We want a toy for children of eight and up that is a formula race car and a small quadcopter in one. It drifts across the living-room floor, then one key press and it flies off. Today those are two toys, and the combined ones feel like a drone with a sticker on it, so this has to look like a formula car, wings and all. Plan for 200,000 a year.

It has to sit on a child's hand and go in our standard box: no more than 200 mm long, 135 mm wide and 65 mm high, in either mode. Aim for 45 g, because it will hit people and lamps. I need about four minutes in the air on one rechargeable 3.7 V cell, at about 22 W flat out. Changing mode should take half a second at most. It's for smooth indoor floors. A wall or a hand coming from the side mustn't meet a spinning blade. Kids will also grab whatever moves and twist it, switched on or not, and that mustn't strip anything. It should survive a fall of 1 m onto a wooden floor.

It works with our 2.4 GHz hand controller and should hold the link at 20 m. It charges with the micro-USB lead that we already pack, whose plug has a grip of 10.6 by 8.5 mm, and the cell stays in the toy while it charges. Parents must be able to change the cell, but only with a tool, and whatever holds the cover must not get lost. We sell in Europe, so EN 71 and EN 62115 apply.

The designer's answer:

**One set of rotors for floor and air**

The brief pulls two ways. Flying wants nothing aboard that doesn't lift, while driving wants propulsion, steering and wheels. At 45 g every extra motor hurts, so I ask first which parts can do both jobs.

One way is four fixed rotors plus driven wheels. That adds a drive motor, its gears and a steering servo, perhaps 5 g, all dead weight in the air. The other way is to turn some rotors upright and let them push the car on free wheels, steering by unequal thrust. That needs one servo of 2.2 g and a shaft. I take the second.

Turning all four would need a second servo and a shaft through the slim nose. Two rotors at 0.2 N each push with 0.4 N, about three quarters of the car's weight, which is plenty on a smooth floor. So the front pair stays level and the rear pair swings through 90 degrees.

The rotors stand where a formula car has its wheels, each in a ring that looks like a tyre. Rings of 45 mm on a track of 75 mm make 120 mm of width and leave 30 mm between them for the body. The width limit would allow rings of about 52 mm. A larger rotor hovers on less power, but its ring, spokes and blades grow too, and mass is already my tightest target. The blade tips run about 1.3 mm inside the rings, so nothing reaches them through the rim.

Open rings would still let a finger in from above and below, and on the upright pair from ahead and behind. Firmware cuts the motors when one is blocked, but that is too late for the finger. So both faces of every ring have a grille with gaps of about 5 mm. The lower one is moulded between the duct's spokes. The upper one goes on over the propeller with two screws, so that no child pulls it off. It clears the blades by at least 1.5 mm and the hub by 0.9 mm, so a push on its middle lands on the smooth hub. All the grilles with their screws weigh 2.8 g.

**Lift, cell and mass**

22 W at 3.7 V over four motors is 1.5 A each. Coreless motors of 7 by 16 mm take that and turn the propellers directly at about 31,000 rpm for 0.2 N each. Hover needs about 25,200 rpm and 0.96 A, so 3.8 A in all. A cell of 300 mAh would last 0.3 / 3.8 h = 4.7 minutes to empty, and four minutes leave a little in it. It weighs 7.5 g.

The four motors, servo and cell come to 20.5 g before there is any car. I therefore make all the large pieces in polypropylene with walls of about 0.7 mm. ABS would look crisper, but at 0.9 mm and its higher density the same skin weighs half as much again. PP also bends where a brittle shell would crack. My sum still comes to about 55 g.

At 55 g the weight is 0.54 N against 0.8 N of lift, a ratio of about 1.5. The grilles' drag comes off that lift, so thrust and hover current have to be measured with them on. The cell lies in the belly and the board above it, so that the centre of mass falls near the middle of the four rotors.

**Swinging the rear pair**

Two servos, one per duct, would add 2.2 g and could stand at different angles. One acetal cross shaft, 4.6 mm with two flats, ties the ducts together instead. Its ends press into the ducts' stubs. Greased necks of 7.6 mm on the stubs turn in 7.8 mm bores, split between chassis and shell. The thrust lines cross the tilt axis, so thrust puts no torque on the drive. What remains is the motors' overhang (2 x 2.7 g at 10 mm is 0.5 N mm), friction, and the leads.

The servo stands on end in the narrow tail, with its output pointing back, and drives the shaft through mitre gears of module 0.5 and 18 teeth, one to one. At 600 degrees a second the swing takes 0.15 s.

Twisting by hand is the hard case. Two newtons on a ring's rim, at 22.5 mm, make 45 N mm, and the servo stalls at 34. A rigid drive would strip. So the sector gear turns freely on the shaft and drives it through a wound-up torsion spring. The spring gives 0.091 N mm a degree, and 110 degrees of preload hold the drive rigid up to 10 N mm. A quarter turn by hand raises that to 18, or 19 with the servo's overrun. The servo runs 10 degrees past each stop, so the spring holds the shaft's lug firmly on it. The lug meets the shell with the ducts upright and the chassis with them level.

The rear motors' leads lie in an open slot of each stub and wind a quarter turn on its 6.4 mm nose. The slot is open so that they can be laid in with their plugs already on.

**Front ducts and wheels**

Each front duct has a deep arm that runs through a notch in the body's side to a fork on the centre line. Full thrust makes 0.2 N x 28 mm = 5.6 N mm at the wall. The notch and fork take that as a couple, and one screw keeps the arm down. A flange screwed to the outside of a 0.7 mm wall would flex.

Three free wheels of 11 mm carry the car: two under the side pods and a caster with 3 mm of trail under the nose. Hard acetal lets it slide, which is what a drift car should do. Full push at 30 mm height tips the nose down with 12 N mm, and the weight resists with about 27, so the rear wheels stay on the floor.

**Making 200,000 of them**

At this volume every plastic piece is injection moulded, in 18 moulds. The wings' foam, asked for below, will add its own. Walls stay thin and even, faces get draft, and slides appear only where a straight pull can't reach: the wheel pins' seats, the tail screw's pilot, the ducts' windows, the rear ducts' shaft sockets and the tunnel under the front wing. Gears and shaft are fed away from running faces. The sector is PA6 because it turns on an acetal shaft, and unlike plastics rub better. The spring is coiled wire and the board is FR4. Motors, servo, cell, plugs, pins and screws are bought.

**Cell, cable and closing up**

The charging plug enters a belly well of 11 by 8.7 mm. The cell lies in a tray that is also the door, held by two hooks and an M1.6 screw. The screw's 1.1 mm waist sits in a 1.3 mm collar, so it stays with the door. It drives into a brass insert in the chassis.

Each duct gets its motor, propeller and upper grille on the bench. Assembly then runs upward from the chassis: wheels and caster, then the tilt drive as one greased unit laid into its open bearings, the front ducts, the board and its plugs. The shell, with canopy and button already on it, closes the bearings. Wings and fairing follow, and the battery comes last. For service, a propeller pulls off when its grille is unscrewed, and the shell lifts once the tail, front wing and two belly screws are off.

**Check against the brief**

- Size: met. 120 mm wide, 179 mm long and 58.4 mm high against 135, 200 and 65, and the swinging ducts stay inside that in both modes.
- Mass: missed, about 55 g against 45 g. The walls are as thin as I dare, and four minutes of hover take 3.8 A x 4/60 h = 0.25 of the cell's 0.3 Ah, so the next grams have to come out of the wings. Before release their planes and end plates, which are still solid plastic in the model, must change to expanded PP foam, which also hits softer but needs thicker sections; their mounts stay solid for the screws. How thick the foam must be, and how it joins the mounts, has to be worked out. Both wings weigh only 3.8 g, so that won't save 10 g, and the buyer has to say, on the weighed car, whether the rest may stay.
- Four minutes: 4.7 to empty by sum, before the grilles' drag; to be tested with it and on aged cells. Once drag or age takes a sixth, four minutes are missed, and a larger cell is needed.
- 22 W: met, 4 x 1.5 A x 3.7 V.
- Mode change: under 0.2 s by the drive's speed, with the servo's overrun; to be tested with the leads fitted.
- Blades: met, level and upright. The rings keep walls and hands off at the rim, and the grilles' gaps of about 5 mm are too narrow for a child's finger. How far the thin bars give under a hard push is to be tested. Hair can still get through; firmware cuts the motors when one is blocked. Whether that is soon enough has to be tried on a wig before release, and if not, the grilles need finer gaps.
- Twisting: to be tested. With friction I estimate 26 N mm at the servo, against 27 that it holds on a spent cell, which is thin, so the spring's preload must come down or a stronger servo go in. A duct forced past its stop loads the lug directly, with no spring to help; what the lug, its stops and the shaft's flats can take has to be worked out before release.
- 1 m fall, 20 m of radio link, EN 71 and EN 62115: to be tested.
- Charging in place: not shown yet. The plug's 8.5 mm grip has 0.1 mm a side in the well, and the board's 1.6 mm holes let the socket shift by as much on their 1.4 mm screws, so the well must be widened.
- A cell behind a tool and a captive screw: met, since the 1.6 mm thread can't slip back through the 1.3 mm collar.

Two weak points remain. The front motor cups hang 3.1 mm above the floor, so a rug will stop the car. And lift falls as the cell runs down, even before the grilles' drag to perhaps 1.3 times the weight once it rests at 3.7 V and sags below that under load, so climbing gets lazy near the end of a flight. How much lift the grilles leave there is still open; if it is too little to climb and steer, the rotors must grow toward the 52 mm rings that the width allows.

design.py (build123d, millimetres) builds the pieces and their assembly, and ends with product, the parts list, where each made piece names the folder of its shop programs. Its other words: bodies: what moves as one, the first standing still; joins: how the copies of a body hold; joints: a tree, each at 0 in the pose drawn; stops: copies that meet at the end of a range; couples: gears, screws, belts and cables; rolls: how it runs on the floor; cables: drawn only; order: each copy with the way it comes from, and how far; show: about six seconds of the product at work; along: threaded on before the wire is fixed; limbs: a latch, tab or flap that bends as part of its piece; yearly: how many are made in a year; spec: the ratings, loads, sizes and flows of such a product; turn: leaves its place by turning; drives: what moves each axis; balances: it walks, flies, swims or balances. Part 1 of 3:

FILE: design.py
"""Land-and-air toy quadcopter: a formula car on four ducted rotors, whose rear pair tilts."""
import math
from bisect import bisect
from functools import cache
from itertools import accumulate

from build123d import *


# ---- Layout: x to the car's left, the nose toward -y, the tilt axis above the origin
TRACK = 37.5  # centre line to each rotor
FRONT_Y, FRONT_TOP = -89, 31.7  # front rotors, and the upper rim of their ducts
TILT_Z = 30
ABS_WALL, PP_WALL = 0.9, 0.7
CUP_DRAFT, DRAFT, POST_DRAFT = (math.tan(math.radians(a)) for a in (0.55, 0.7, 1))
PILOT, CLEAR, BOSS, HEAD_ROOM = 1.1, 1.6, 2.9, 3.1  # for 1.4 mm tapping screws

# ---- Motor, type 716
MOTOR_D, MOTOR_L, MOTOR_SHAFT_D, MOTOR_SHAFT_L = 7, 16, 0.8, 5

# ---- Duct: z = 0 at its upper rim, the arm toward +x
DUCT_R, DUCT_H = 22.5, 8.5
CUP_R, CUP_TOP, CUP_END, CUP_MOUTH = 5.1, -5.6, -28.6, 5.2
MOTOR_TOP = CUP_TOP - PP_WALL
CRUSH_D, CRUSH_END = 6.8, -17  # over the four ribs that grip the can
WINDOW_W, WINDOW_TOP, WINDOW_END, WINDOW_R = 3.2, -8.8, -13.4, 1
SPOKE_ANGLE = 120
SPOKE_TOP = ((4.7, -8), (13, -7.6), (22, -3.1))  # radius, z
SPOKE_UNDER = ((22, -DUCT_H), (21.4, -DUCT_H), (16.5, -10.8), (4.7, -10.8))
ARM_W, CHANNEL_W, GUIDE_R = 3.8, 2.3, 7.4
PINCH_R, PINCH_W, SLOT_W, SLOT_FLOOR = 9, 1.16, 1.4, 2.85  # ribs that hold the leads, and their open slot in the rear stub
TAB_W, TAB_TOP, TAB_ROOF, CLIP_W, CLIP_OUT, CLIP_H = 9, -5.3, 0.8, 4, 1.9, 2.8
TAB_SCREW_X, TAB_WALL_X, BEAM_W, BEAM_FOOT, BEAM_END = 5, 6.5, 4.7, SPOKE_UNDER[-1][1], 0.1  # the tab's beam inside the body
STUB_D, STUB_X, FLARE_R, FLARE_W = 8.8, 8.6, 18.8, 6
KEY_D, KEY_FLATS, KEY_END, KEY_GRIP, KEY_RIB = 4.6, 3.4, 14.4, 0.04, 0.1
STUB_NECK_D, STUB_NECK_X = 7.6, (10, 11.65)  # the journal, which turns in the body's wall
STUB_NOSE_D, STUB_NOSE_X = 6.4, 5.7  # the leads wind on it

# ---- Propeller: z = 0 at the duct's upper rim
HUB_D, HUB_TOP, HUB_FOOT, DOME_STEP, NECK_D, NECK_FOOT = 4.9, 1.7, -4.5, 0.2, 3.4, -5.5
PROP_BORE, PROP_GRIP, BORE_TOP = 0.9, 0.75, -1.1  # three flats in the bore grip the shaft
BLADE = (  # radius, leading edge, trailing edge, pitch angle, height of the leading edge
    (1.5, 1.4, -1.6, 42, -1), (5, 2.1, -2.6, 35, -0.8), (9, 2.8, -4.1, 27, -0.6), (12.5, 3.1, -5.1, 22, -0.6),
    (16, 3, -4.3, 20, -0.7), (19, 2.8, -3.1, 19, -0.8), (20, 2.4, -2.5, 19, -0.9), (20.4, 1.4, -1.4, 19, -1.25))
BLADE_T, BLADE_CAMBER = 0.8, 0.03
BLADE_EDGE, BLADE_NOSE, BLADE_TAIL = 0.2, 0.9, 2.2  # both edges' thickness, and the lengths over which the section thins to them
PROP_TURN = {"front right": -37, "front left": 37, "rear right": 42, "rear left": -38}

# ---- Grilles over both faces of each duct, with gaps of about 5 mm: z = 0 at the duct's upper rim
GRILLE_HOOPS, GRILLE_BARS = (10.5, 16.2), 9  # the hoops' radii; every third lower bar is a spoke
GRILLE_LOW = (-8.4, -7.4, -6.9)  # the lower grille's foot, and the tops of its hoops and bars
GRILLE_BAR = ((2.6, 3.7), (18.2, 3.7), (22.1, 0.85), (22.1, 0.1), (18.2, 2.5), (2.6, 2.5))  # radius, z of an upper bar
GRILLE_CAP_D, GRILLE_RIM, GRILLE_SCREW = 6.2, 0.9, 23.4

# ---- Body
SEAM = (  # y, z of the seam between shell and chassis
    (-140, 11.7), (-134, 13.7), (-128, 16), (-119, 19.2), (-104, 23.1), (-95, 25.1), (-86, 26.2), (-68, 24), (-48, 21), (-32, 21.1),
    (-22, 22.3), (-12, 28.4), (-6.5, TILT_Z))
FUSELAGE = (  # y, half width at the seam; x, z of the deck's edge, of the flank's foot and of the crest's edge; z of the crown
    (-135.6, 0.8, 0.6, 14.2, 0.5, 14.5, 0.3, 14.6, 14.65),
    (-134.4, 2.3, 1.9, 14.8, 1.5, 15.5, 0.8, 15.8, 15.9),
    (-131, 3.7, 3.1, 16.6, 2.5, 17.5, 1.4, 17.9, 18.1),
    (-126, 4.8, 4.1, 19, 3.3, 20, 1.9, 20.45, 20.7),
    (-118, 6, 5.2, 22.6, 4.1, 23.6, 2.4, 24.05, 24.3),
    (-110, 6.9, 6.1, 25.6, 4.8, 26.6, 2.8, 27.1, 27.4),
    (-100, 7.8, 7.1, 28.3, 5.3, 29.7, 3.3, 30.4, 30.7),
    (-91, 9.0, 8.5, 29.9, 6.2, 31.0, 4.1, 33.1, 33.6),
    (-84, 12.1, 11.8, 30.5, 7.4, 31.7, 4.4, 35.2, 35.8),
    (-74, 14.7, 14.4, 30.7, 9.2, 32.3, 4.7, 38.1, 38.7),
    (-65, 17.1, 16.8, 30.7, 10.3, 32.6, 5.1, 41.2, 41.7),
    (-59, 18.6, 18.3, 30.8, 10.7, 32.7, 5.7, 42.5, 42.6),
    (-50, 20.0, 19.7, 30.8, 11, 32.8, 8.2, 39.5, 39.5),
    (-41, 20.0, 19.7, 30.8, 11, 32.9, 9, 38.2, 38.2),
    (-35, 19.2, 18.9, 30.8, 10.6, 33, 8.6, 38.3, 38.3),
    (-27, 17.4, 17.1, 30.8, 9.6, 33.1, 6.6, 36.6, 36.7),
    (-18, 13.9, 13.6, 30.9, 8.2, 33.3, 5, 35.2, 35.4),
    (-12, 9.2, 9.0, 31.9, 6.9, 33.6, 4.2, 34.8, 35),
    (-7, 8.0, 7.8, 33.2, 6.4, 34.2, 4, 34.8, 35),
    (-2, 7.9, 7.7, 33.4, 6.4, 34.2, 4, 34.8, 35))
NOSE_ROOM_Y = -131
STIFFER = ((0.14, FRONT_Y, 20), (0.3, -58, 3))  # more wall at the ducts' tabs and the cockpit's rim: share, y, spread
BELLY_Z = 10
KEEL = (  # y, half width of the flat keel, its z
    (-121, 4.4, 15.4), (-111, 4.8, 15.4), (-98, 4.2, 13.9), (-84, 7, 11.2), (-76, 10.5, BELLY_Z), (-66, 12, BELLY_Z), (-31, 12, BELLY_Z),
    (-20, 7, 11.4), (-13, 3.4, 13.9), (-7, 2.2, 16.6), (0, 1.6, 19.3), (6, 1.2, 21))
POD_FRONT = ((28.6, -49.4), (15, -59.4))  # the intake's face, seen from above
POD_SIDE = ((29, -40), (27.8, -29), (23.8, -21), (17.5, -17.8), (9, -16.6))
POD_UPPER = ((19, -0.1), (23, 0), (27, 0.3), (28.5, 1.3), (29.7, 3.2), (30.3, 5.6))  # z, inset
POD_LOWER = ((12.5, 5), (13.4, 3.3), (15.5, 1.5), (18.5, 0.35), (22, 0), (27, -0.15))
POD_SEAMS = (((16.9, -23.6), (27.5, -25.6)), ((20.3, -41.6), (30, -41)), ((16.8, -23.2), (18.1, -27), (19.6, -34), (20.4, -42.6)))
NOSE_SEAM = ((5.3, -109.9), (4.2, -121.7), (3.6, -122.6))
STRAKE, STRAKE_Y = ((5.6, 36.6), (7.3, 36.3), (7.4, 33.6), (5.6, 33.6)), -2  # its section (x, z) and its front end
INTAKE_DEPTH, INTAKE_FRAME = 0.5, 1.1
HOOP_Y, HOOP_END, HOOP_LEAN = -35.5, -31, 0.025
ENGINE_COVER = ((HOOP_Y, 9.7, 48.7), (-31, 9.4, 47.7), (-24, 8.3, 45), (-17, 7.1, 42.6), (-10, 6.4, 40.7), (-3, 6.2, 39.3), (2, 5.6, 38))  # y, half width, top
AIRBOX = ((HOOP_Y, 3.5, 50), (-31, 3.5, 48.9), (-24, 3.3, 46.1), (-17, 3.1, 43.5), (-10, 2.9, 41.4), (-3, 2.6, 39.9), (3.5, 2.2, 39.3))
TAIL_Y, SPIGOT_END, SPIGOT_R = 6, 8.4, 8.2
BARREL = ((TAIL_Y, 8.9), (1, 9.1), (-4, 8.3), (-8.5, 5.6))  # y, radius
PIVOT_X, PIVOT_HALF, PIVOT_FLAT = 11.5, 5.8, 3.8
PIVOT_WALL, PIVOT_BORE, BEARING_W = 1.1, STUB_NECK_D + 0.2, 1.35  # greased
VENT_X, VENT_Y, VENT_PITCH, VENTS, VENT_W, VENT_DEPTH, VENT_RAIL = (13, 18.5), -49.2, 2.8, 5, 0.9, 0.4, (-51.3, -27.5)
LINE_W, LINE_DEPTH = 0.4, 0.25
HOOD = ((5.6, -89.8), (4.9, -97), (3.2, -102.6), (0, -104.6))
HOOD_RISE, FIN_Y, FIN_RISE = 0.35, (-111.6, -107.8), 0.7
NOSE_DENT = ((-1.9, -129.2), (0, -132.4), (1.9, -129.2), (0, -128.4))
BUTTON_Y, BUTTON_R, BUTTON_SLOT, BUTTON_NECK = -65.6, 3.4, 0.5, 4.2
HAIRLINE = 0.2  # parts the button's neck from the shell, since so short a tab can't spring far enough
SPRING_W, SPRING_T, SPRING_TOP, SPRING_ROOT = 2.4, 1.2, 38.6, -54.4  # the button's arm
CANOPY = (  # y, half width, top
    (-59.3, 4.7, 43.4), (-58, 5.3, 44.05), (-54, 6.6, 45.6), (-49, 7.8, 47), (-42, 8.5, 47.9), (HOOP_Y - 0.1, 8.3, 47.8))
CANOPY_WALL, CANOPY_SCREW_Y, CANOPY_SEAT = PP_WALL, -52.6, SPRING_TOP + ABS_WALL
COCKPIT = ((6.9, -49.6), (7.8, -44), (7.7, -36.1))  # the opening under the canopy
POD_SCREW = (20.4, -36, 22)
POD_VENT_X, POD_VENT_Y, COOLING_W = (13.4, 22.6), (-51.4, -47.8, -44.2, -40.6), 2.6
KEEL_VENT_W, KEEL_VENT_Y = 6, (-126.8, -123.2, -109.8, -106.2)
NOSE_SCREW_Y = -115.5

# ---- Front wing
FLAP_ROOT_X, FLAP_TIP_X = 12, 37.3
FLAP_ROOT = ((-133.2, 7.2), (-133.1, 10.1), (-128.2, 10.2), (-128.1, 10.9), (-124.1, 11), (-124, 11.6), (-118.3, 11.7))  # y, z of the upper face
FLAP_TIP = ((-130.7, 10.4), (-130.6, 14.3), (-125.4, 14.6), (-125.3, 16.4), (-120.3, 16.6), (-120.2, 17.7), (-116.3, 17.8))
FLAP_MIDDLE = ((-131.1, 7.2), (-131, 9.2), (-127.6, 9.35), (-127.5, 10.2), (-124.1, 10.35), (-124, 11.1), (-120, 11.25))
FRONT_PLATE = ((-132.2, 9.2), (-132.1, 15.2), (-131.3, 16), (-121.5, 18), (-115.3, 18.6), (-114.9, 9.2))
FRONT_FOOT = ((37.8, -132.2), (39.2, -132.6), (40, -131.4), (41, -116.9), (41, -114.9), (37.8, -114.9))
BRIDGE_TOP, BRIDGE_X, BRIDGE_SLOPE = 15.4, 5.8, 39
BRIDGE_PLAN = ((5.3, -121), (11.9, -132), (12.2, -132), (12.2, -118.4), (9, -112.5))
BRIDGE_T, NOSE_PEG, NOSE_PEG_D, SPAR_Z = 1.1, (2.4, -118.8), 1.8, 7.4

# ---- Rear wing and tail fairing
WING_X, WING_BOW, WING_ARCH = 40, 3, 1.9
WING_LEAD, WING_RISER, WING_TRAIL = (24.3, 49.4), (31.8, 49.6, 53.3), (42.3, 55.1)
REAR_PLATE = ((22.9, 45.6), (24.9, 51.8), (25.8, 55.9), (29, 57.5), (34, 58.4), (43.3, 58.1), (39.3, 45.5))
GUSSET_X, PYLON_X = 7, 8.6
PYLON = ((22.7, 27), (22.7, 45), (26.6, 49.1), (29.2, 49.2), (29.3, 52.9), (36.3, 53.9), (31.8, 45.6), (27.5, 40.2), (25.1, 34.8), (24, 27))
FAIRING_END, FAIRING_R, COLLAR_R, COLLAR_END = 22.6, (9, 8), 9.9, 8.6
TAIL_FIN = ((TAIL_Y + 0.3, 29.6), (TAIL_Y + 0.3, 36.5), (12.6, 36.7), (21.4, 44.5), (FAIRING_END, 44.5), (FAIRING_END, 29.9))
TAIL_SCREW_Z, TAIL_PEG_Z, TAIL_TUBE_D, TAIL_KEY_W = 26.1, 35.3, 4.6, 1.4

# ---- Wheels
WHEEL_D, WHEEL_W, PIN_D, PIN_L, FORK_GAP, FORK_LEG = 11, 3, 1, 6, 3.5, 1.25
KNURL_D, KNURL_L = 1.2, 1.2
CASTER_Y, CASTER_TRAIL, CASTER_FOOT, CROWN_END = -99.2, 3, 13.2, 4
CASTER_ROOT_D, CASTER_STEM_D, CASTER_SEAT, CASTER_TOP, CASTER_PLAY = 4, 3, 16.2, 20.4, 0.3
REAR_WHEEL = (15, -25)

# ---- Tilt drive
MODULE, TEETH, FACE, BACKLASH, SECTOR_TEETH = 0.5, 18, 1.8, 0.18, 8
PITCH_R = MODULE * TEETH / 2
END_PLAY, ARBOR_D, ARBOR_END = 0.1, 5.4, 1.3  # the sector has this play on each side
SECTOR_BACK = STUB_NOSE_X - END_PLAY
LUG_X, LUG_R, LUG_T, STOP_R = (1.9, 5.2), 6.4, 4.6, 4
FINGER_W, FINGER_T, FINGER_GAP, FINGER_IN, FINGER_ROOT, ARM_T = 2.2, 0.9, 0.3, 3.65, -2.6, 1.3  # the sector's finger lies inside the shaft's
FINGER_OUT = FINGER_IN + FINGER_T + FINGER_GAP
# the saver spring gives 0.091 N mm a degree: it holds both fingers in line up to 10 N mm, and pulls back with 18 when a duct is twisted a quarter turn
SAVER_WIRE, SAVER_D, SAVER_COILS, SAVER_PITCH, SAVER_BEND, SAVER_TIP, SAVER_X, SAVER_PRELOAD = 0.5, 6.3, 6, 0.52, 1, 5.9, -2.2, 110
SERVO_W, SERVO_L, SERVO_H, SERVO_DOME, SERVO_OFFSET, SERVO_TAB = 8.2, 16, 11.5, 14.5, 4, (9, 10, 2.5)  # 2.2 g class
SERVO_Y, SPLINE_D, SPLINE_L = -22.3, 2.9, 2.2
SERVO_RIBS = (SERVO_Y + 1.5, SERVO_Y + SERVO_TAB[0] - 0.8, SERVO_Y + SERVO_TAB[1] + 0.2)  # the last two take its tabs between them
SERVO_GRIP, SERVO_LEAD_IN = 0.06, 0.18  # the ribs' notches pinch its case at their floors, which keeps the pinion in mesh
CORE_D = 1.7  # the tall posts are cored from below

# ---- Battery and board
CELL_W, CELL_L, CELL_H, CELL_Y = 20, 32, 7, -58.3  # 702030 pouch with its protection board
CELL_FRONT, CELL_END, CELL_PLAY = CELL_Y - CELL_L / 2, CELL_Y + CELL_L / 2, 0.2
TRAY_X, TRAY_FRONT, TRAY_REAR, TRAY_H, DOOR_LIP = CELL_W / 2 + CELL_PLAY + PP_WALL, CELL_FRONT - CELL_PLAY - PP_WALL, -34.4, 5.2, 0.9
BAY_X, BAY_FRONT, BAY_REAR = TRAY_X + 0.25, TRAY_FRONT - 0.5, TRAY_REAR + 0.2
BAY_KERB, BAY_TOP, STRAP_W, SILL_TOP = BELLY_Z + 2.4, BELLY_Z + CELL_H + 0.4, 3.6, BELLY_Z + 1
HOOK_W, HOOK_L, HOOK_T = 3, 3, 1.2
DOOR_SCREW_Y, EAR_D, EAR_TOP, SHELF_T, DOOR_COLLAR_D, DOOR_COLLAR_T = -78.2, 4.2, BELLY_Z + 2.3, 0.8, 1.3, 0.8
DOOR_SCREW_D, DOOR_SCREW_L, WAIST_D, WAIST_L, NUT_D, NUT_H = 1.6, 6, 1.1, 3.5, 2.6, 2  # M1.6 into a knurled brass insert nut
BOARD_W, BOARD_FRONT, BOARD_REAR, BOARD_T, BOARD_Y, BOARD_Z = 24, -18, 26, 0.8, -52, 23
BOARD_TOP, BOARD_CORNER = BOARD_Z + BOARD_T, 1.5
BOARD_POST_X, BOARD_POST_Y = 9, (-14, 8)
CHARGE_AT, USB_W, USB_T, USB_H, WELL_W, WELL_L = (0, 23.1), 8, 3, 4.9, 11, 8.7  # micro-USB B; the well takes its plug's 10.6 x 8.5 grip
BOARD_HOLES = ((-BOARD_POST_X, BOARD_POST_Y[0]), *((side * 7.4, CHARGE_AT[1]) for side in (-1, 1)))
STEM_Y, STEM_D, STEM_GAP = BUTTON_Y - 1.4, 1.6, 0.3
SWITCH_H, SWITCH_TRAVEL, SWITCH_AT = 2.5, 0.15, (0, STEM_Y + 0.4 - BOARD_Y)  # the stem's tip swings back onto its middle
SOCKET_PITCH, SOCKET_W, SOCKET_H, PLUG_TOP, PLUG_GRIP = 1.25, 3.2, 4.2, 5.7, 0.03  # Molex PicoBlade
EZ_PITCH, EZ_W, EZ_L, EZ_H, EZ_TOP, EZ_FLOOR = 1.2, 4.2, 4.5, 1.4, 1.55, 0.35  # Molex Pico-EZmate
POWER_PITCH, POWER_W, POWER_H, POWER_TOP = 2, 4.5, 6, 9.3  # BT2.0
POWER_X, POWER_Y = -5.1, (CELL_END + CELL_PLAY + TRAY_REAR) / 2  # the mated pair lies across the door, behind the cell
MOTOR_SOCKETS = {"front right": (-9, -8, 0), "front left": (9, -8, 0), "rear right": (-2, 14.6, 180), "rear left": (3.6, 14.6, 180)}  # x, y, turn on the board
SERVO_SOCKET, PIGTAIL = (-8.2, 15, 0), (9, POWER_Y - BOARD_Y, 90)
BAROMETER, FOAM_W, FOAM_H, FOAM_SEAT = (-4, BOARD_POST_Y[1]), 5, 5, BOARD_Z - 4.3
LEAD_D, POWER_LEAD_D, ANTENNA = 0.6, 1, (5.5, -15)


# ---------------------------------------------------------------- curves and plain solids
def row_at(rows, s):
    """The row at s, on curves through all rows that never overshoot them."""
    k = max([0] + [i for i in range(len(rows) - 1) if rows[i][0] <= s])
    rate = lambda i, c: (rows[i + 1][c] - rows[i][c]) / (rows[i + 1][0] - rows[i][0])

    def slope(i, c):
        p, q = rate(max(i - 1, 0), c), rate(min(i, len(rows) - 2), c)
        return 2 * p * q / (p + q) if p * q > 0 else 0

    h = rows[k + 1][0] - rows[k][0]
    t = (s - rows[k][0]) / h
    return [(1 + 2 * t) * (1 - t) ** 2 * rows[k][c] + t * (1 - t) ** 2 * h * slope(k, c) + t * t * (3 - 2 * t) * rows[k + 1][c]
            + t * t * (t - 1) * h * slope(k + 1, c) for c in range(1, len(rows[0]))]


def steps(a, b, n):
    return [a + (b - a) * k / n for k in range(n + 1)]


def seam_z(y):
    return row_at(SEAM, y)[0] if y < SEAM[-1][0] else TILT_Z


def inset(outline, s, wall):
    """The half section outline(s), which runs clockwise, moved in by a wall square to the skin."""
    points, before, after = ([Vector(*p) for p in outline(s + d)] for d in (0, -0.4, 0.4))
    normals = [Vector(a.Y - b.Y, b.X - a.X).normalized() for a, b in zip(points, points[1:])]
    moved = []
    for k, p in enumerate(points):
        a, b = normals[max(k - 1, 0)], normals[min(k, len(normals) - 1)]
        way = Vector(0, math.copysign(1, b.Y)) if abs(p.X) < 1e-9 else (a + b) / (1 + a.dot(b))
        lean = way.normalized().dot(after[k] - before[k]) / 0.8
        moved.append(p - way * (wall * math.hypot(1, lean / way.length)))
    return [(p.X, p.Y) for p in moved]


def section(y, *curves):
    """A closed section across the car: Bezier curves through (x, z) control points on the left, mirrored, and joined by straight lines."""
    chain = [[(x, y, z) for x, z in c] for c in curves]
    chain += [[(-x, y, z) for x, _, z in c[::-1]] for c in chain[::-1]]
    edges = []
    for c, following in zip(chain, chain[1:] + chain[:1]):
        edges.append(Edge.make_bezier(*c))
        if math.dist(c[-1], following[0]) > 1e-6:
            edges.append(Edge.make_bezier(c[-1], following[0]))
    return Wire(edges)


def skin(*outlines, ruled=True):
    """A solid through polygons in space."""
    return Solid.make_loft([Wire.make_polygon(o) for o in outlines], ruled)


def prism_x(profile, x0, x1):
    return skin(*([(x, y, z) for y, z in profile] for x in (x0, x1)))


def prism_y(profile, y0, y1):
    return skin(*([(x, y, z) for x, z in profile] for y in (y0, y1)))


def prism_z(profile, z0, z1):
    return skin(*([(x, y, z) for x, y in profile] for z in (z0, z1)))


def rib(x0, x1, y0, y1, root, tip, draft=DRAFT):
    """An upright block that has these sizes at its tip, and draft toward its root."""
    (x0, x1), (y0, y1) = sorted((x0, x1)), sorted((y0, y1))
    return skin(*([(x0 - g, y0 - g, z), (x1 + g, y0 - g, z), (x1 + g, y1 + g, z), (x0 - g, y1 + g, z)] for z, g in ((root, abs(tip - root) * draft), (tip, 0))))


def pin(root, tip, d, draft=DRAFT):
    """A round post or core pin, d across at its tip."""
    way = Vector(tip) - Vector(root)
    plane = Plane(origin=root, z_dir=way)
    return Solid.make_cone(d / 2 + way.length * draft, d / 2, way.length, plane) if draft else Solid.make_cylinder(d / 2, way.length, plane)


def post(x, y, root, tip, d, draft=DRAFT):
    return pin((x, y, root), (x, y, tip), d, draft)


def pilot(mouth, way, depth):
    """The cored pilot hole of a tapping screw, with its lead-in."""
    mouth, way = Vector(mouth), Vector(way)
    return pin(mouth - way * 0.1, mouth + way * depth, PILOT - depth * POST_DRAFT, POST_DRAFT).fuse(pin(mouth - way * 0.1, mouth + way * 0.2, PILOT - 0.1, 1))


def both_sides(half):
    """A symmetric outline from its left half."""
    return [*half, *((-a, b) for a, b in half[::-1] if a)]


def mirrored(*solids):
    return [*solids, *(s.mirror(Plane.YZ) for s in solids)]


def turned(profile, axis=Axis.Z):
    """A solid of revolution from (radius, height along the axis) points."""
    plane = Plane(origin=axis.position, z_dir=axis.direction)
    return Solid.revolve(Face(Wire.make_polygon([plane.from_local_coords((r, 0, h)) for r, h in profile])), 360, axis)


TAIL_AXIS = Axis((0, 0, TILT_Z), (0, 1, 0))


# ---------------------------------------------------------------- the body's skin
@cache
def under_seam(lift=0):
    """All that lies below the seam."""
    line = [(-60, y, seam_z(y) + lift) for y in steps(SEAM[0][0], SEAM[-1][0], 44)]
    ends = [line[-1], (-60, 60, TILT_Z + lift), (-60, 60, -30), (-60, -190, -30), (-60, -190, line[0][2]), line[0]]
    curve = Edge.make_spline([Vector(p) for p in line], [Vector(0, 1, 0.3), Vector(0, 1, 0)])
    return Solid.extrude(Face(Wire([curve, *(Edge.make_line(a, b) for a, b in zip(ends, ends[1:]))])), (120, 0, 0))


def upper_outline(y):
    w, x3, z3, x2, z2, x1, z1, top = row_at(FUSELAGE, y)
    past = 1 + 1.5 / (z3 - seam_z(y))
    return [(0, top), (x1, z1), (x2, z2), (x3, z3), (x3 + (w - x3) * past, seam_z(y) - 1.5)]


@cache
def fuselage(wall=0):
    """Nose, deck and cockpit sides; with a wall, the room inside them."""
    nose = [NOSE_ROOM_Y + wall] if wall else [FUSELAGE[0][0] + d for d in (0, 0.3, 0.9, 2, 3.7, 6)]
    wires = []
    for y in nose + steps(-127, FUSELAGE[-1][0] + wall, 46):
        crown, crest, foot, edge, hem = inset(upper_outline, y, wall) if wall else upper_outline(y)
        side, roof = (share * wall * math.exp(-((y - at) / spread) ** 2) for share, at, spread in STIFFER)
        crown, crest, edge, hem = (0, crown[1] - roof), (crest[0], crest[1] - roof), (edge[0] - side, edge[1]), (hem[0] - side, hem[1] - wall)
        wires.append(section(y, (crown, (crest[0] / 2, crown[1]), crest), (crest, foot, foot, edge), (edge, hem)))
    return Solid.make_loft(wires)


def lower_outline(y):
    w = row_at(FUSELAGE, min(y, FUSELAGE[-1][0]))[0] + max(y + 2, 0) ** 2 / 64
    keel, z = row_at(KEEL, y)
    side = w - 0.06 * (seam_z(y) - z)
    return [(w + 0.08, seam_z(y) + 1.5), (side, z + 0.3 * (side - keel)), (keel, z), (0, z)]


@cache
def tub(wall=0):
    """The chassis' boat-shaped middle; with a wall, the room inside it."""
    wires = []
    for y in steps(KEEL[0][0] + wall, KEEL[-1][0] - wall, 46):
        rim, bilge, keel, middle = inset(lower_outline, y, wall) if wall else lower_outline(y)
        wires.append(section(y, ((rim[0] + 0.2, 37 + wall), rim), (rim, (bilge[0], (rim[1] + 2 * bilge[1]) / 3), (bilge[0], middle[1]), (keel[0], middle[1]))))
    return Solid.make_loft(wires)


def pod_plan(z, shrink, back):
    """Both side pods seen from above at height z, drawn in by shrink at their sides and by back at their intakes."""
    (x0, y0), (x1, y1) = POD_FRONT
    slope = (y0 - y1) / (x0 - x1)
    front = lambda x: Vector(x, y0 + (x - x0) * slope + back * math.hypot(1, slope), z)
    line = [Vector(*p) for p in (POD_FRONT[0], *POD_SIDE)]
    ways = [(line[min(k + 1, len(line) - 1)] - line[k - 1]).normalized() for k in range(1, len(line))]
    side = [front(x0 - shrink), *(Vector(p.X - w.Y * shrink, p.Y + w.X * shrink, z) for p, w in zip(line[1:], ways))]
    other = [Vector(-p.X, p.Y, z) for p in side[::-1]]
    corners = [other[-1], Vector(-x1, front(x1).Y, z), front(x1), side[0]]
    return Wire([Edge.make_spline(side, parameters=list(range(len(side)))), Edge.make_line(side[-1], other[0]),
                 Edge.make_spline(other, parameters=list(range(len(side)))), *(Edge.make_line(a, b) for a, b in zip(corners, corners[1:]))])


@cache
def pods(levels, wall=0):
    """The side pods above or below the seam; with a wall, the room inside them."""
    path = [Vector(row_at(levels, z)[0], z) for z in steps(levels[0][0], levels[-1][0], 200)]
    run = [0, *accumulate((b - a).length for a, b in zip(path, path[1:]))]
    wires = []
    for s in steps(0, run[-1], 10):
        k = min(bisect(run, s), len(run) - 1)
        way = (path[k] - path[k - 1]).normalized()
        at = path[k - 1] + way * (s - run[k - 1]) + Vector(way.Y, -way.X) * wall
        wires.append(pod_plan(at.Y, at.X, wall + abs(at.Y - 21) * 0.03 + wall / PP_WALL * (levels is POD_UPPER) * (INTAKE_DEPTH + 0.15)))
    return Solid.make_loft(wires)


def arch(y, half, base, top, full=0.72):
    return section(y, ((0, top), (full * half, top), (0.97 * half, base + full * (top - base)), (half, base)))


def behind_hoop(wall):
    """All that lies behind the roll hoop's face, which leans back a little."""
    return prism_x([*((HOOP_Y + 1.35 * wall + (z - 38) * HOOP_LEAN, z) for z in (20, 60)), (20, 60), (20, 20)], -20, 20)


def engine_cover(wall=0):
    rows = [(y, *row_at(ENGINE_COVER, y)) for y in steps(HOOP_Y - 0.5, ENGINE_COVER[-1][0] - wall, 8)]
    return Solid.make_loft([arch(y, half - wall, 31 - wall, top - 1.05 * wall) for y, half, top in rows]) & behind_hoop(wall)


def airbox(wall=0):
    rows = [(y, *row_at(AIRBOX, y)) for y in steps(HOOP_Y - 0.5, AIRBOX[-1][0] - 8 * wall, 8)]
    return Solid.make_loft([section(y, ((half - wall, top - 1.08 * wall), (half + 0.3 - wall, top - 3.6 - wall))) for y, half, top in rows]) & behind_hoop(wall)


def barrel(wall=0):
    """The round tail, ending in the spigot for the fairing."""
    side = [Vector(0, y + wall * (r < 6) - wall * (y == TAIL_Y), TILT_Z - r + wall) for y, r in BARREL]
    low = TILT_Z - SPIGOT_R + wall
    ends = [side[-1], (0, side[-1].Y, TILT_Z), (0, SPIGOT_END + wall, TILT_Z), (0, SPIGOT_END + wall, low), (0, side[0].Y, low), side[0]]
    return Solid.revolve(Face(Wire([Edge.make_spline(side), *(Edge.make_line(a, b) for a, b in zip(ends, ends[1:]))])), 360, TAIL_AXIS)


def pivot_boss(wall=0, end=0):
    """The eight-sided housing of the tilt axis, whose end walls are its bearings."""
    half, flat = PIVOT_HALF - wall, PIVOT_FLAT - 0.4 * wall
    quarter = ((half, 0), (half - 0.1, flat), (flat, half))
    upper = both_sides(quarter)
    outline = upper + [(y, -z) for y, z in upper[-2:0:-1]]
    return prism_x([(y, TILT_Z + z) for y, z in outline], end - PIVOT_X, PIVOT_X - end)


def tab_notches():
    """Where the front ducts' tabs and their beams pass through the seam: the chassis carries them, and the shell lies on them."""
    return mirrored(*(rib(TAB_WALL_X + 0.4, 16, FRONT_Y - w / 2 - 0.1, FRONT_Y + w / 2 + 0.1, FRONT_TOP + foot, FRONT_TOP + TAB_TOP, 0)
                      for w, foot in ((TAB_W, -DUCT_H), (BEAM_W, BEAM_FOOT))))


def stub_bore():
    return pin((-PIVOT_X - 1, 0, TILT_Z), (-STUB_X, 0, TILT_Z), PIVOT_BORE, 0)


def crown_z(y):
    return row_at(FUSELAGE, y)[-1]


def intake(grow=0):
    """The recess in the left side pod's front face, open toward the seam."""
    a, b = (Vector(*p) for p in POD_FRONT)
    along = (b - a).normalized()
    out = Vector(-along.Y, along.X)
    outline = ((INTAKE_FRAME, 19), (INTAKE_FRAME + 0.3, 26.3), (2.5, 27.6), (4.6, 28.6), (7, 29.1), (10.4, 29.1), (10.6, 19))
    at = lambda s, z, depth: a + along * (s + math.copysign(grow, s - 9)) + out * (depth - (28 - z) * DRAFT * math.copysign(1, -depth)) + Vector(0, 0, z + grow)
    return skin(*([at(s, z, depth) for s, z in outline] for depth in (1 + grow, -INTAKE_DEPTH - 0.2 - grow)))


def stroke(line, low):
    """A panel line seen from above, down to z = low."""
    points = [Vector(*p) for p in line]
    ways = [(points[min(k + 1, len(points) - 1)] - points[max(k - 1, 0)]).normalized() * (LINE_W / 2) for k in range(len(points))]
    left, right = ([(p.X - side * w.Y, p.Y + side * w.X) for p, w in zip(points, ways)] for side in (1, -1))
    return prism_z(left + right[::-1], low, 55)


def lowered(solid, by):
    return solid.moved(Location((0, 0, -by)))


def make_shell():
    wall = PP_WALL  # PP, since ABS would not fill under 0.9 and would weigh 2 g more
    with BuildSketch(Plane.XY.offset(28)) as hood:
        with BuildLine():
            edge = Spline(*both_sides(HOOD))
            Line(edge @ 1, edge @ 0)
        make_face()
    rail = (VENT_X[0] - VENT_W, VENT_X[0])
    comb = [(rail[0], VENT_RAIL[1]), (rail[0], VENT_RAIL[0]), (rail[1], VENT_RAIL[0])]
    for y in (VENT_Y + k * VENT_PITCH for k in range(VENTS)):
        comb += [(rail[1], y - VENT_W / 2), (VENT_X[1], y - VENT_W / 2), (VENT_X[1], y + VENT_W / 2), (rail[1], y + VENT_W / 2)]
    with BuildPart() as shell:
        add([fuselage(), pods(POD_UPPER), engine_cover(), airbox(), barrel(), pivot_boss()])
        # strakes above the pivots, raised hood panel and the small fin ahead of it
        add(mirrored(prism_y(STRAKE, STRAKE_Y, TAIL_Y - 0.2)))
        add(Solid.extrude(hood.sketch.face(), (0, 0, 8)) & lowered(fuselage(), -HOOD_RISE))
        add(prism_x([(FIN_Y[0], crown_z(FIN_Y[0]) - 0.4), *((y + d, crown_z(y + d) + FIN_RISE) for y, d in zip(FIN_Y, (0.8, -0.3))),
                     (FIN_Y[1], crown_z(FIN_Y[1]) - 0.4)], -0.35, 0.35))
        add(under_seam(), mode=Mode.SUBTRACT)
        add([fuselage(wall), pods(POD_UPPER, wall + 0.08), engine_cover(wall), airbox(wall), barrel(wall), pivot_boss(PIVOT_WALL, BEARING_W)], mode=Mode.SUBTRACT)
        # louvres, with the wall kept whole under them, panel lines, intakes and the dent in the nose
        pad = [(rail[0] - 0.4, VENT_RAIL[1] + 0.4), (rail[0] - 0.4, VENT_RAIL[0] - 0.4), (VENT_X[1] + 0.2, VENT_RAIL[0] - 0.4),
               (VENT_X[1] + 0.2, comb[-1][1] + 0.4), (rail[1] + 0.4, comb[-1][1] + 0.4), (rail[1] + 0.4, VENT_RAIL[1] + 0.4)]
        add(mirrored((prism_z(pad, 29, 40) & lowered(fuselage(), wall / 2)) - lowered(fuselage(), wall + VENT_DEPTH)))
        add(mirrored(prism_z(comb + [(rail[1], VENT_RAIL[1])], 29, 40) - lowered(fuselage(), VENT_DEPTH)), mode=Mode.SUBTRACT)
        add(mirrored(*(stroke(line, 26.8) - lowered(pods(POD_UPPER), LINE_DEPTH) - lowered(fuselage(), LINE_DEPTH) for line in POD_SEAMS)), mode=Mode.SUBTRACT)
        add(mirrored(stroke(NOSE_SEAM, 20) - lowered(fuselage(), LINE_DEPTH)), mode=Mode.SUBTRACT)
        add(stroke(((-10, HOOP_END), (10, HOOP_END)), 38) - engine_cover(LINE_DEPTH) - airbox(LINE_DEPTH), mode=Mode.SUBTRACT)
        add(mirrored(intake()), mode=Mode.SUBTRACT)
        add(prism_z(NOSE_DENT, 16.5, 23) - lowered(fuselage(), LINE_DEPTH), mode=Mode.SUBTRACT)
        # screw bosses, the seat of canopy and button, and two guides for the button's arm
        x, y, z = POD_SCREW
        nose_z = BRIDGE_TOP + PP_WALL
        add(mirrored(post(x, y, POD_UPPER[-1][0] - wall / 2, z, BOSS, POST_DRAFT)))
        add(post(0, NOSE_SCREW_Y, 28, nose_z, BOSS) - (post(0, NOSE_SCREW_Y, 30, 22, 5) - lowered(fuselage(), wall / 2)))
        add(post(0, CANOPY_SCREW_Y, 43, SPRING_TOP, BOSS + 0.2 + 2 * wall) & lowered(fuselage(), wall / 2))
        guide = BUTTON_Y + BUTTON_R + 2 * BUTTON_SLOT
        add(mirrored(rib(SPRING_W / 2 + 0.2, SPRING_W / 2 + 1.45, guide, guide + 1.25, crown_z(guide) - 0.6, SPRING_TOP - SPRING_T)))
        # ribs that hold the servo down and take its upper tab, and the strut that stops the tilt with the ducts upright
        servo_top, servo_side = TILT_Z + SERVO_OFFSET, (SERVO_W - SERVO_GRIP) / 2
        roof = lambda y: row_at(AIRBOX, y)[1] - wall / 2
        add([rib(-1.2, 1.2, y, y + wall, roof(y + wall), servo_top) for y in SERVO_RIBS])
        yoke = rib(-servo_side - 0.9, servo_side + 0.9, SERVO_RIBS[1] - 0.02, SERVO_RIBS[1] + wall + 0.02, 45, servo_top - 2)
        notch = rib(-servo_side, servo_side, -20, 0, 30, servo_top - 0.02, SERVO_LEAD_IN / 2)
        add([(yoke & part) - notch for part in (engine_cover(wall / 2), airbox(wall / 2))])
        foot, inner = TILT_Z + LUG_T / 2, LUG_X[0] + ARM_T + 0.3
        strut, brace = rib(inner, LUG_X[1] - 0.2, STOP_R - 0.4, LUG_R - 0.4, 41, foot), rib(inner + 0.5, 9, STOP_R, STOP_R + 0.9, 41, foot + 0.3)
        add([s & barrel(wall / 2) for s in (strut, brace)])
        add([*mirrored(pilot((x, y, z), (0, 0, 1), 7)), pilot((0, NOSE_SCREW_Y, nose_z), (0, 0, 1), 7.8)], mode=Mode.SUBTRACT)
        # openings
        add([post(0, BUTTON_Y, 37.5, 45, 2 * (BUTTON_R + BUTTON_SLOT), 0), prism_z(both_sides(COCKPIT), 36.9, 42),
             *tab_notches(), *mirrored(stub_bore())], mode=Mode.SUBTRACT)
        # the canopy's seat and screw hole, and the notch that keys the fairing
        add([post(0, CANOPY_SCREW_Y, 43, CANOPY_SEAT, BOSS + 0.2), post(0, CANOPY_SCREW_Y, 36, 43, CLEAR, 0),
             rib(-TAIL_KEY_W / 2 - 0.1, TAIL_KEY_W / 2 + 0.1, TAIL_Y + 0.3, SPIGOT_END + 1, TILT_Z + 6, TILT_Z + 10, 0)], mode=Mode.SUBTRACT)
    return shell.part


def button_plan(grow=0):
    """The round cap, and the neck that runs out toward the canopy."""
    with BuildSketch(Plane.XY.offset(30)) as plan:
        with Locations((0, BUTTON_Y)):
            Circle(BUTTON_R + BUTTON_SLOT - HAIRLINE + grow)
            Rectangle(BUTTON_NECK + 2 * grow, 2 * BUTTON_R, align=(Align.CENTER, Align.MIN), mode=Mode.INTERSECT)
            Circle(BUTTON_R + grow)
    return Solid.extrude(plan.sketch.face(), (0, 0, 15))


def make_button():
    neck = BUTTON_Y + BUTTON_R
    with BuildSketch(Plane.XY.offset(39)) as symbol:
        with Locations((0, BUTTON_Y)):
            Circle(2.2)
            Circle(2.2 - LINE_W, mode=Mode.SUBTRACT)
            Rectangle(1.8, 3, align=(Align.CENTER, Align.MAX), mode=Mode.SUBTRACT)
            Rectangle(LINE_W, 2.4, align=(Align.CENTER, Align.MAX))
    with BuildPart() as button:
        add((button_plan() & fuselage()) - lowered(fuselage(), ABS_WALL + LINE_DEPTH))
        add([Solid.extrude(f, (0, 0, 6)) - lowered(fuselage(), LINE_DEPTH) for f in symbol.sketch.faces()], mode=Mode.SUBTRACT)
        # the stem that presses the switch, and the riser and spring arm that the canopy's screw holds
        add(post(0, STEM_Y, crown_z(STEM_Y) - 0.65, BOARD_TOP + SWITCH_H + STEM_GAP, STEM_D))
        add(rib(-BUTTON_NECK / 2, BUTTON_NECK / 2, neck - 1.1, neck + 1, crown_z(neck) - 0.8, SPRING_TOP - SPRING_T, 0) & button_plan())
        with BuildSketch(Plane.XY.offset(SPRING_TOP)):
            with Locations((0, CANOPY_SCREW_Y)):
                Rectangle(SPRING_W, CANOPY_SCREW_Y - neck + 0.6, align=(Align.CENTER, Align.MAX))
                Circle(CLEAR / 2 + SPRING_T)
                Circle(CLEAR / 2, mode=Mode.SUBTRACT)
        extrude(amount=-SPRING_T)
    return button.part


def canopy_body(wall=0):
    """The canopy's bubble; with a wall, the room under it."""
    ys = steps(CANOPY[0][0] + 2.6, HOOP_Y + 1, 8) if wall else [CANOPY[0][0], CANOPY[1][0], *steps(-56, CANOPY[-1][0], 8)]
    rows = [(y, *row_at(CANOPY, y)) for y in ys]
    return Solid.make_loft([arch(y, half - 1.1 * wall, crown_z(y) + 0.03 - wall, top - 1.05 * wall, 0.62) for y, half, top in rows])


def make_canopy():
    with BuildPart() as canopy:
        add(canopy_body())
        add(canopy_body(CANOPY_WALL), mode=Mode.SUBTRACT)
        # the boss that is screwed into the cockpit's floor; the roll hoop keeps the canopy square
        roof = row_at(CANOPY, CANOPY_SCREW_Y)[1] - CANOPY_WALL
        add(post(0, CANOPY_SCREW_Y, roof + 1, CANOPY_SEAT, BOSS) & canopy_body(CANOPY_WALL / 2).fuse(post(0, CANOPY_SCREW_Y, 38, 42, 4, 0)))
        add(pilot((0, CANOPY_SCREW_Y, CANOPY_SEAT), (0, 0, 1), roof - 0.3 - CANOPY_SEAT), mode=Mode.SUBTRACT)
    return canopy.part


# ---------------------------------------------------------------- chassis
def fork_leg(x, y, root, foot=1.7, top=3):
    """One cheek of a wheel fork, hanging from z = root, with its inner face at x."""
    axle, way = WHEEL_D / 2, math.copysign(1, x)
    outline = [(y - top, root), *((y - foot * math.cos(a), axle - foot * math.sin(a)) for a in steps(0.2, math.pi - 0.2, 6)), (y + top, root)]
    return skin(*([(x + way * t + lean * way * (z - axle) * DRAFT, v, z) for v, z in outline] for t, lean in ((0, -1), (FORK_LEG, 1))))


def pin_hole(x, y):
    """The seats of a wheel's pin, whose knurl bites into one of them."""
    return pin((x - PIN_L / 2 - 0.4, y, WHEEL_D / 2), (x + PIN_L / 2 + 0.4, y, WHEEL_D / 2), PIN_D, 0)


def bay_windows(sink=0):
    """What is left open of the battery bay, round its two straps and above its kerb."""
    front, rear = (BOARD_Y + y for y in BOARD_POST_Y)
    reach = BAY_X + PP_WALL + 0.3
    return [rib(-reach, reach, a, b, BAY_TOP + 2, BAY_KERB - sink)
            for a, b in ((BAY_FRONT - 1.2, front - STRAP_W / 2), (front + STRAP_W / 2, rear - STRAP_W / 2), (rear + STRAP_W / 2, BAY_REAR + HOOK_L + 1))]


def post_cores(grow=0):
    """They end under the screws' pilots."""
    places = [(TAB_SCREW_X, FRONT_Y, FRONT_TOP + TAB_TOP - TAB_ROOF), (BOARD_HOLES[-1][0], BOARD_Y + BOARD_HOLES[-1][1], BOARD_Z)]
    return mirrored(*(post(x, y, BELLY_Z - 1, top - 4.8 + grow, CORE_D + 2 * grow) for x, y, top in places))


def block(x, y, width, length, root, tip, grow=0):
    return rib(x - width / 2 - grow, x + width / 2 + grow, y - length / 2 - grow, y + length / 2 + grow, root, tip + grow)


def charge_well(grow=0, root=BELLY_Z - 1):
    """The recess in the belly that leads the charging plug to its socket."""
    return block(CHARGE_AT[0], BOARD_Y + CHARGE_AT[1], WELL_W, WELL_L, root, BOARD_Z - USB_H - PP_WALL, grow)


def ear_room(grow=0, root=BELLY_Z - 1):
    """The notch ahead of the battery bay that takes the door's ear."""
    r = EAR_D / 2 + 0.3 + grow
    return post(0, DOOR_SCREW_Y, root, EAR_TOP + grow, 2 * r, 0).fuse(rib(-r, r, DOOR_SCREW_Y, BAY_FRONT + 0.2, root, EAR_TOP + grow, 0))

def make_chassis():
    wall = PP_WALL
    floor = BELLY_Z + wall / 2
    pod_x, pod_y, pod_z = POD_SCREW
    pod_floor = POD_LOWER[0][0]
    wheel_x, wheel_y = REAR_WHEEL
    tab_seat, beam_foot, nut_seat = FRONT_TOP + TAB_TOP - TAB_ROOF, FRONT_TOP + BEAM_FOOT, EAR_TOP + SHELF_T
    servo_foot, servo_side = TILT_Z + SERVO_OFFSET - SERVO_L, (SERVO_W - SERVO_GRIP) / 2
    foam = (BAROMETER[0], BOARD_Y + BAROMETER[1])
    nose = both_sides([(row_at(FUSELAGE, y)[0] - 0.15, y) for y in (KEEL[0][0] + 0.4, -126, -129, -131.5, -133.3)])
    with BuildPart() as chassis:
        add([tub(), pods(POD_LOWER), pivot_boss(), pin((0, TAIL_Y - 0.5, TILT_Z), (0, SPIGOT_END, TILT_Z), 2 * SPIGOT_R, 0)])
        add(prism_z(nose, 11, 22) - under_seam(-wall))
        add(under_seam(), mode=Mode.INTERSECT)
        add([tub(wall), pods(POD_LOWER, wall + 0.03), pivot_boss(PIVOT_WALL, BEARING_W),
             pin((0, TAIL_Y - 2, TILT_Z), (0, SPIGOT_END + 1, TILT_Z), 2 * (SPIGOT_R - wall), 0)], mode=Mode.SUBTRACT)
        # battery bay: a kerb, two straps that carry the board's front posts, and the sill for the door's hooks
        add(rib(-BAY_X - wall, BAY_X + wall, BAY_FRONT - wall, BAY_REAR + HOOK_L + 0.3, floor, BAY_TOP + wall))
        add([*bay_windows(), rib(-BAY_X - 0.05, BAY_X + 0.05, BAY_REAR - 1, BAY_REAR + HOOK_L + 0.8, BAY_KERB + 1, SILL_TOP, 0)], mode=Mode.SUBTRACT)
        # on the curved floor: the front ducts' posts, with a web and a forked wall that takes the ends of their beams
        standing = mirrored(post(TAB_SCREW_X, FRONT_Y, BELLY_Z, tab_seat, BOSS, POST_DRAFT))
        standing += [rib(-TAB_SCREW_X, TAB_SCREW_X, FRONT_Y - wall / 2, FRONT_Y + wall / 2, BELLY_Z, beam_foot - 0.3),
                     rib(-wall / 2, wall / 2, CASTER_Y + 2.4, DOOR_SCREW_Y - 2.4, BELLY_Z, nut_seat + NUT_H - 0.6)]
        fork = skin(*([(side * half, FRONT_Y + end * reach, z) for side, end in ((-1, -1), (1, -1), (1, 1), (-1, 1))]
                      for half, reach, z in ((0.85, 5.6, BELLY_Z), (0.7, 4.2, FRONT_TOP - DUCT_H))))
        standing += [fork - block(0, FRONT_Y, 3, BEAM_W + 0.1, FRONT_TOP, beam_foot)]
        # the tail screw's boss, and two bulkheads that tie the tilt's bearings together: the rear one dips under the lug,
        # and the buttressed front one stops it with the ducts level
        standing += [rib(-1.3, 1.3, SPIGOT_END - 4.6, TAIL_Y - 0.5, 18, TAIL_SCREW_Z + 1.4)]
        face, stop_top, sole, dip = -LUG_T / 2, TILT_Z - STOP_R, TILT_Z - PIVOT_HALF + PIVOT_WALL, TILT_Z - LUG_R
        front = [(-STUB_X, sole), (LUG_X[0] - 3, sole), (LUG_X[0] + 0.2, stop_top), (LUG_X[1] + 0.8, stop_top), (STUB_X, sole - 0.1), (STUB_X, 15), (-STUB_X, 15)]
        rear = both_sides([(LUG_X[1] + 0.2, dip), (LUG_X[1] + 1, sole), (STUB_X, sole), (STUB_X, 15)])
        bulkheads = [rib(-9, 9, y0, y1, 15, stop_top) & prism_y(outline, -9, 9) for outline, y0, y1 in ((front, face - 1.2, face), (rear, 2, 2.9))]
        add([b & part for b in bulkheads for part in (tub(wall / 2), pivot_boss(PIVOT_WALL / 2))])
        standing += [rib(LUG_X[1] - 1.3, LUG_X[1] - 0.4, -9, face - 0.5, 12, stop_top) & prism_x([(face, 0), (face, stop_top + 0.5), (-8.5, 19), (-8.5, 0)], 0, 9)]
        # the caster's ribbed bearing, the servo's cradle, the board's rear posts and the charging well
        standing += [post(0, CASTER_Y, BELLY_Z, top, d + 1.7) for top, d in ((CASTER_SEAT + wall, CASTER_ROOT_D), (CASTER_TOP, CASTER_STEM_D))]
        standing += [rib(-9, 9, y - wall / 2, y + wall / 2, BELLY_Z, CASTER_SEAT + wall) for y in (CASTER_Y - 2.4, CASTER_Y + 2.4)]
        for y, top in zip(SERVO_RIBS, (24, 24, servo_foot)):
            notch = rib(-servo_side, servo_side, y - 1, y + 2, 30, servo_foot, SERVO_LEAD_IN / 6)
            standing += [rib(-servo_side - 0.9, servo_side + 0.9, y, y + wall, BELLY_Z, top) - notch]
        standing += [post(x, BOARD_Y + y, BELLY_Z, BOARD_Z, BOSS, POST_DRAFT) for x, y in BOARD_HOLES[1:]] + [charge_well(wall)]
        standing += [ear_room(wall), post(0, DOOR_SCREW_Y, EAR_TOP, nut_seat + NUT_H, NUT_D + 2.8)]
        add([s & tub(wall / 2) for s in standing])
        add(rib(-1.3, 1.3, TAIL_Y - 1, SPIGOT_END, TILT_Z - SPIGOT_R + wall / 2, TAIL_SCREW_Z + 1.4))
        add([rib(-BAY_X, BAY_X, BAY_FRONT, BAY_REAR, BELLY_Z - 1, BAY_TOP), ear_room(), charge_well(),
             block(CHARGE_AT[0], BOARD_Y + CHARGE_AT[1], USB_W + 0.3, USB_T + 0.3, BOARD_Z - USB_H + 1, BOARD_Z - USB_H - 1)], mode=Mode.SUBTRACT)
        # the seat that the door's nut is melted into, the tongue over the battery's plug, the foam's pocket and the board's front posts
        with BuildSketch(Plane.XY.offset(nut_seat)):
            with Locations((0, DOOR_SCREW_Y)):
                Circle(NUT_D / 2)
        extrude(amount=NUT_H + 1, mode=Mode.SUBTRACT)
        add(rib(-2.5, 2.5, POWER_Y, BAY_REAR + wall / 2, BELLY_Z + POWER_W + 0.3, BELLY_Z + POWER_W + 0.3 + wall, 0))
        add(block(*foam, FOAM_W + 2 * wall + 0.1, FOAM_W + 2 * wall + 0.1, BAY_TOP, FOAM_SEAT + 1.5))
        add(block(*foam, FOAM_W + 0.1, FOAM_W + 0.1, BOARD_Z, FOAM_SEAT), mode=Mode.SUBTRACT)
        add([post(x, BOARD_Y + y, BAY_TOP + wall / 2, BOARD_Z, BOSS if (x, y) in BOARD_HOLES else 1.4)
             for x in (-BOARD_POST_X, BOARD_POST_X) for y in BOARD_POST_Y])
        # wells of the shell's screws, whose rims centre its bosses, the wheel forks, and the mouth of the caster's bearing
        add(mirrored(post(pod_x, pod_y, pod_floor + wall / 2, pod_z + 0.8, HEAD_ROOM + 2 * wall) - post(pod_x, pod_y, pod_z + 1, pod_z, BOSS + 0.1, 0.15)))
        add(mirrored(post(pod_x, pod_y, pod_floor - 0.1, pod_z - 0.9, HEAD_ROOM), post(pod_x, pod_y, pod_z - 1, pod_z + 1, CLEAR, 0)), mode=Mode.SUBTRACT)
        legs = [fork_leg(side * FORK_GAP / 2, wheel_y, pod_floor + wall / 2).moved(Location((wheel_x, 0, 0))) for side in (-1, 1)]
        add(mirrored(*(leg - tub(wall / 2) for leg in legs)))
        add(post(0, CASTER_Y, CASTER_FOOT + 1.5, CASTER_FOOT, CASTER_ROOT_D + 1.7))
        holes = [post(0, CASTER_Y, CASTER_FOOT - 1, CASTER_SEAT, CASTER_ROOT_D + 0.2), post(0, CASTER_Y, CASTER_SEAT - 1, CASTER_TOP + 0.1, CASTER_STEM_D + 0.2),
                 post(0, NOSE_SCREW_Y, BRIDGE_TOP - 1, BRIDGE_TOP + 2, CLEAR, 0), *mirrored(post(*NOSE_PEG, BRIDGE_TOP - 1, BRIDGE_TOP + 2, NOSE_PEG_D + 0.2, 0))]
        holes += [pilot((x, BOARD_Y + y, BOARD_Z), (0, 0, -1), 3.8) for x, y in BOARD_HOLES]
        holes += [post(0, DOOR_SCREW_Y, EAR_TOP - 1, nut_seat + 1, DOOR_SCREW_D + 0.2, 0), pilot((0, SPIGOT_END, TAIL_SCREW_Z), (0, -1, 0), 3.9)]
        holes += mirrored(pilot((TAB_SCREW_X, FRONT_Y, tab_seat), (0, 0, -1), 4), pin_hole(wheel_x, wheel_y), stub_bore())
        add(holes + post_cores(), mode=Mode.SUBTRACT)
        # cooling slots
        add(mirrored(*(rib(*POD_VENT_X, y - COOLING_W / 2, y + COOLING_W / 2, BELLY_Z - 1, pod_floor + wall + 0.6, 0) for y in POD_VENT_Y)), mode=Mode.SUBTRACT)
        add([rib(-KEEL_VENT_W / 2, KEEL_VENT_W / 2, y - COOLING_W / 2, y + COOLING_W / 2, BELLY_Z - 1, BRIDGE_TOP + 3.5, 0) for y in KEEL_VENT_Y], mode=Mode.SUBTRACT)
        add(tab_notches(), mode=Mode.SUBTRACT)
    return chassis.part


def make_battery_door():
    """A closed tray that carries the cell and its plug; its flanges are its ribs."""
    wall, under, root = PP_WALL, BELLY_Z - PP_WALL, BELLY_Z - 0.2
    hook, tip = SILL_TOP + 0.1, BAY_REAR + HOOK_L
    with BuildPart() as door:
        with BuildSketch(Plane.XY.offset(under)):
            with Locations((0, TRAY_REAR)):
                Rectangle(2 * (TRAY_X + DOOR_LIP), TRAY_REAR - TRAY_FRONT + DOOR_LIP + 0.3, align=(Align.CENTER, Align.MAX))
            with Locations((0, DOOR_SCREW_Y + 2)):
                SlotCenterToCenter(4, EAR_D + 2 * DOOR_LIP, rotation=90)
        extrude(amount=wall)
        add(mirrored(rib(TRAY_X - wall, TRAY_X, TRAY_FRONT, TRAY_REAR - 0.1, root, BELLY_Z + TRAY_H)))
        add([rib(0.2 - TRAY_X, TRAY_X - 0.2, TRAY_FRONT + 0.02, TRAY_FRONT + wall + 0.02, root, BELLY_Z + TRAY_H - 1),
             rib(0.03 - TRAY_X, TRAY_X - 0.03, TRAY_REAR - wall - 0.05, TRAY_REAR, root, BELLY_Z + 2.3, 0)])
        # a wall between cell and plug, which leaves a gap for the leads, and two ribs that keep the plug in its place
        add(rib(0.2 - TRAY_X, PIGTAIL[0] - 3, CELL_END + CELL_PLAY - 0.05, CELL_END + CELL_PLAY + wall - 0.05, root, BELLY_Z + TRAY_H - 0.2))
        add([rib(x, x + wall, POWER_Y - 1.5, POWER_Y + 1.5, root, BELLY_Z + 1.3) for x in (POWER_X - wall - 0.1, POWER_X + POWER_TOP + 0.1)])
        # two hooks lie on the chassis' sill; their noses are the lead-in
        add(mirrored(prism_x([(TRAY_REAR - 0.5, hook), (tip - 0.4, hook), (tip, hook + 0.3), (tip, hook + HOOK_T - 0.2), (TRAY_REAR - 0.5, hook + HOOK_T)],
                             TRAY_X - HOOK_W, TRAY_X - 0.03),
                     prism_x([(TRAY_REAR - 0.5, hook + 0.5), (tip - 0.5, hook + 0.5), (tip - 0.5, hook + HOOK_T - 0.2), (TRAY_REAR - 0.5, hook + 3)],
                             TRAY_X - wall - 0.04, TRAY_X - 0.03)))
        # the ear, whose collar lies round the screw's waist and keeps it
        add([post(0, DOOR_SCREW_Y, root, EAR_TOP, EAR_D), rib(-1.1, 1.1, DOOR_SCREW_Y + 1.2, TRAY_FRONT + 0.3, root, EAR_TOP - 0.1)])
        add([post(0, DOOR_SCREW_Y, under - 1, EAR_TOP, DOOR_COLLAR_D, 0), post(0, DOOR_SCREW_Y, EAR_TOP + 1, under + DOOR_COLLAR_T, DOOR_SCREW_D + 0.2)],
            mode=Mode.SUBTRACT)
    return door.part


# ---------------------------------------------------------------- wings and tail
def stepped(top, wall=PP_WALL + 0.04):
    """The section of a stepped flap: its upper face, and the lower one a wall behind and below it."""
    return [*top, (top[-1][0], top[-1][1] - wall), *((y + wall, z - wall) for y, z in top[-2:0:-1]), (top[0][0] + wall, top[0][1])]


def under_flap(top):
    """The section of all that lies below the middle of a stepped flap."""
    middle = [(top[0][0] + PP_WALL / 2, top[0][1] + 0.15), *((y + PP_WALL / 2, z - PP_WALL / 2) for y, z in top[1:])]
    return [(-170, middle[0][1]), *middle, (-80, middle[-1][1]), (-80, -30), (-170, -30)]


def bridge(front, rear, wall=0):
    """The arch that hangs the front wing from the nose; with a wall, the tunnel under it, which widens toward the front."""
    slope = math.radians(BRIDGE_SLOPE)
    outlines = []
    for y in (front, rear):
        depth = wall and wall + (y - BRIDGE_PLAN[1][1]) * DRAFT
        x, z = BRIDGE_X - depth * math.tan(slope / 2), BRIDGE_TOP - depth
        outlines.append([(u, y, v) for u, v in both_sides([(x, z), (x + (z - 5 + wall) / math.tan(slope), 5 - wall)])])
    return skin(*outlines)
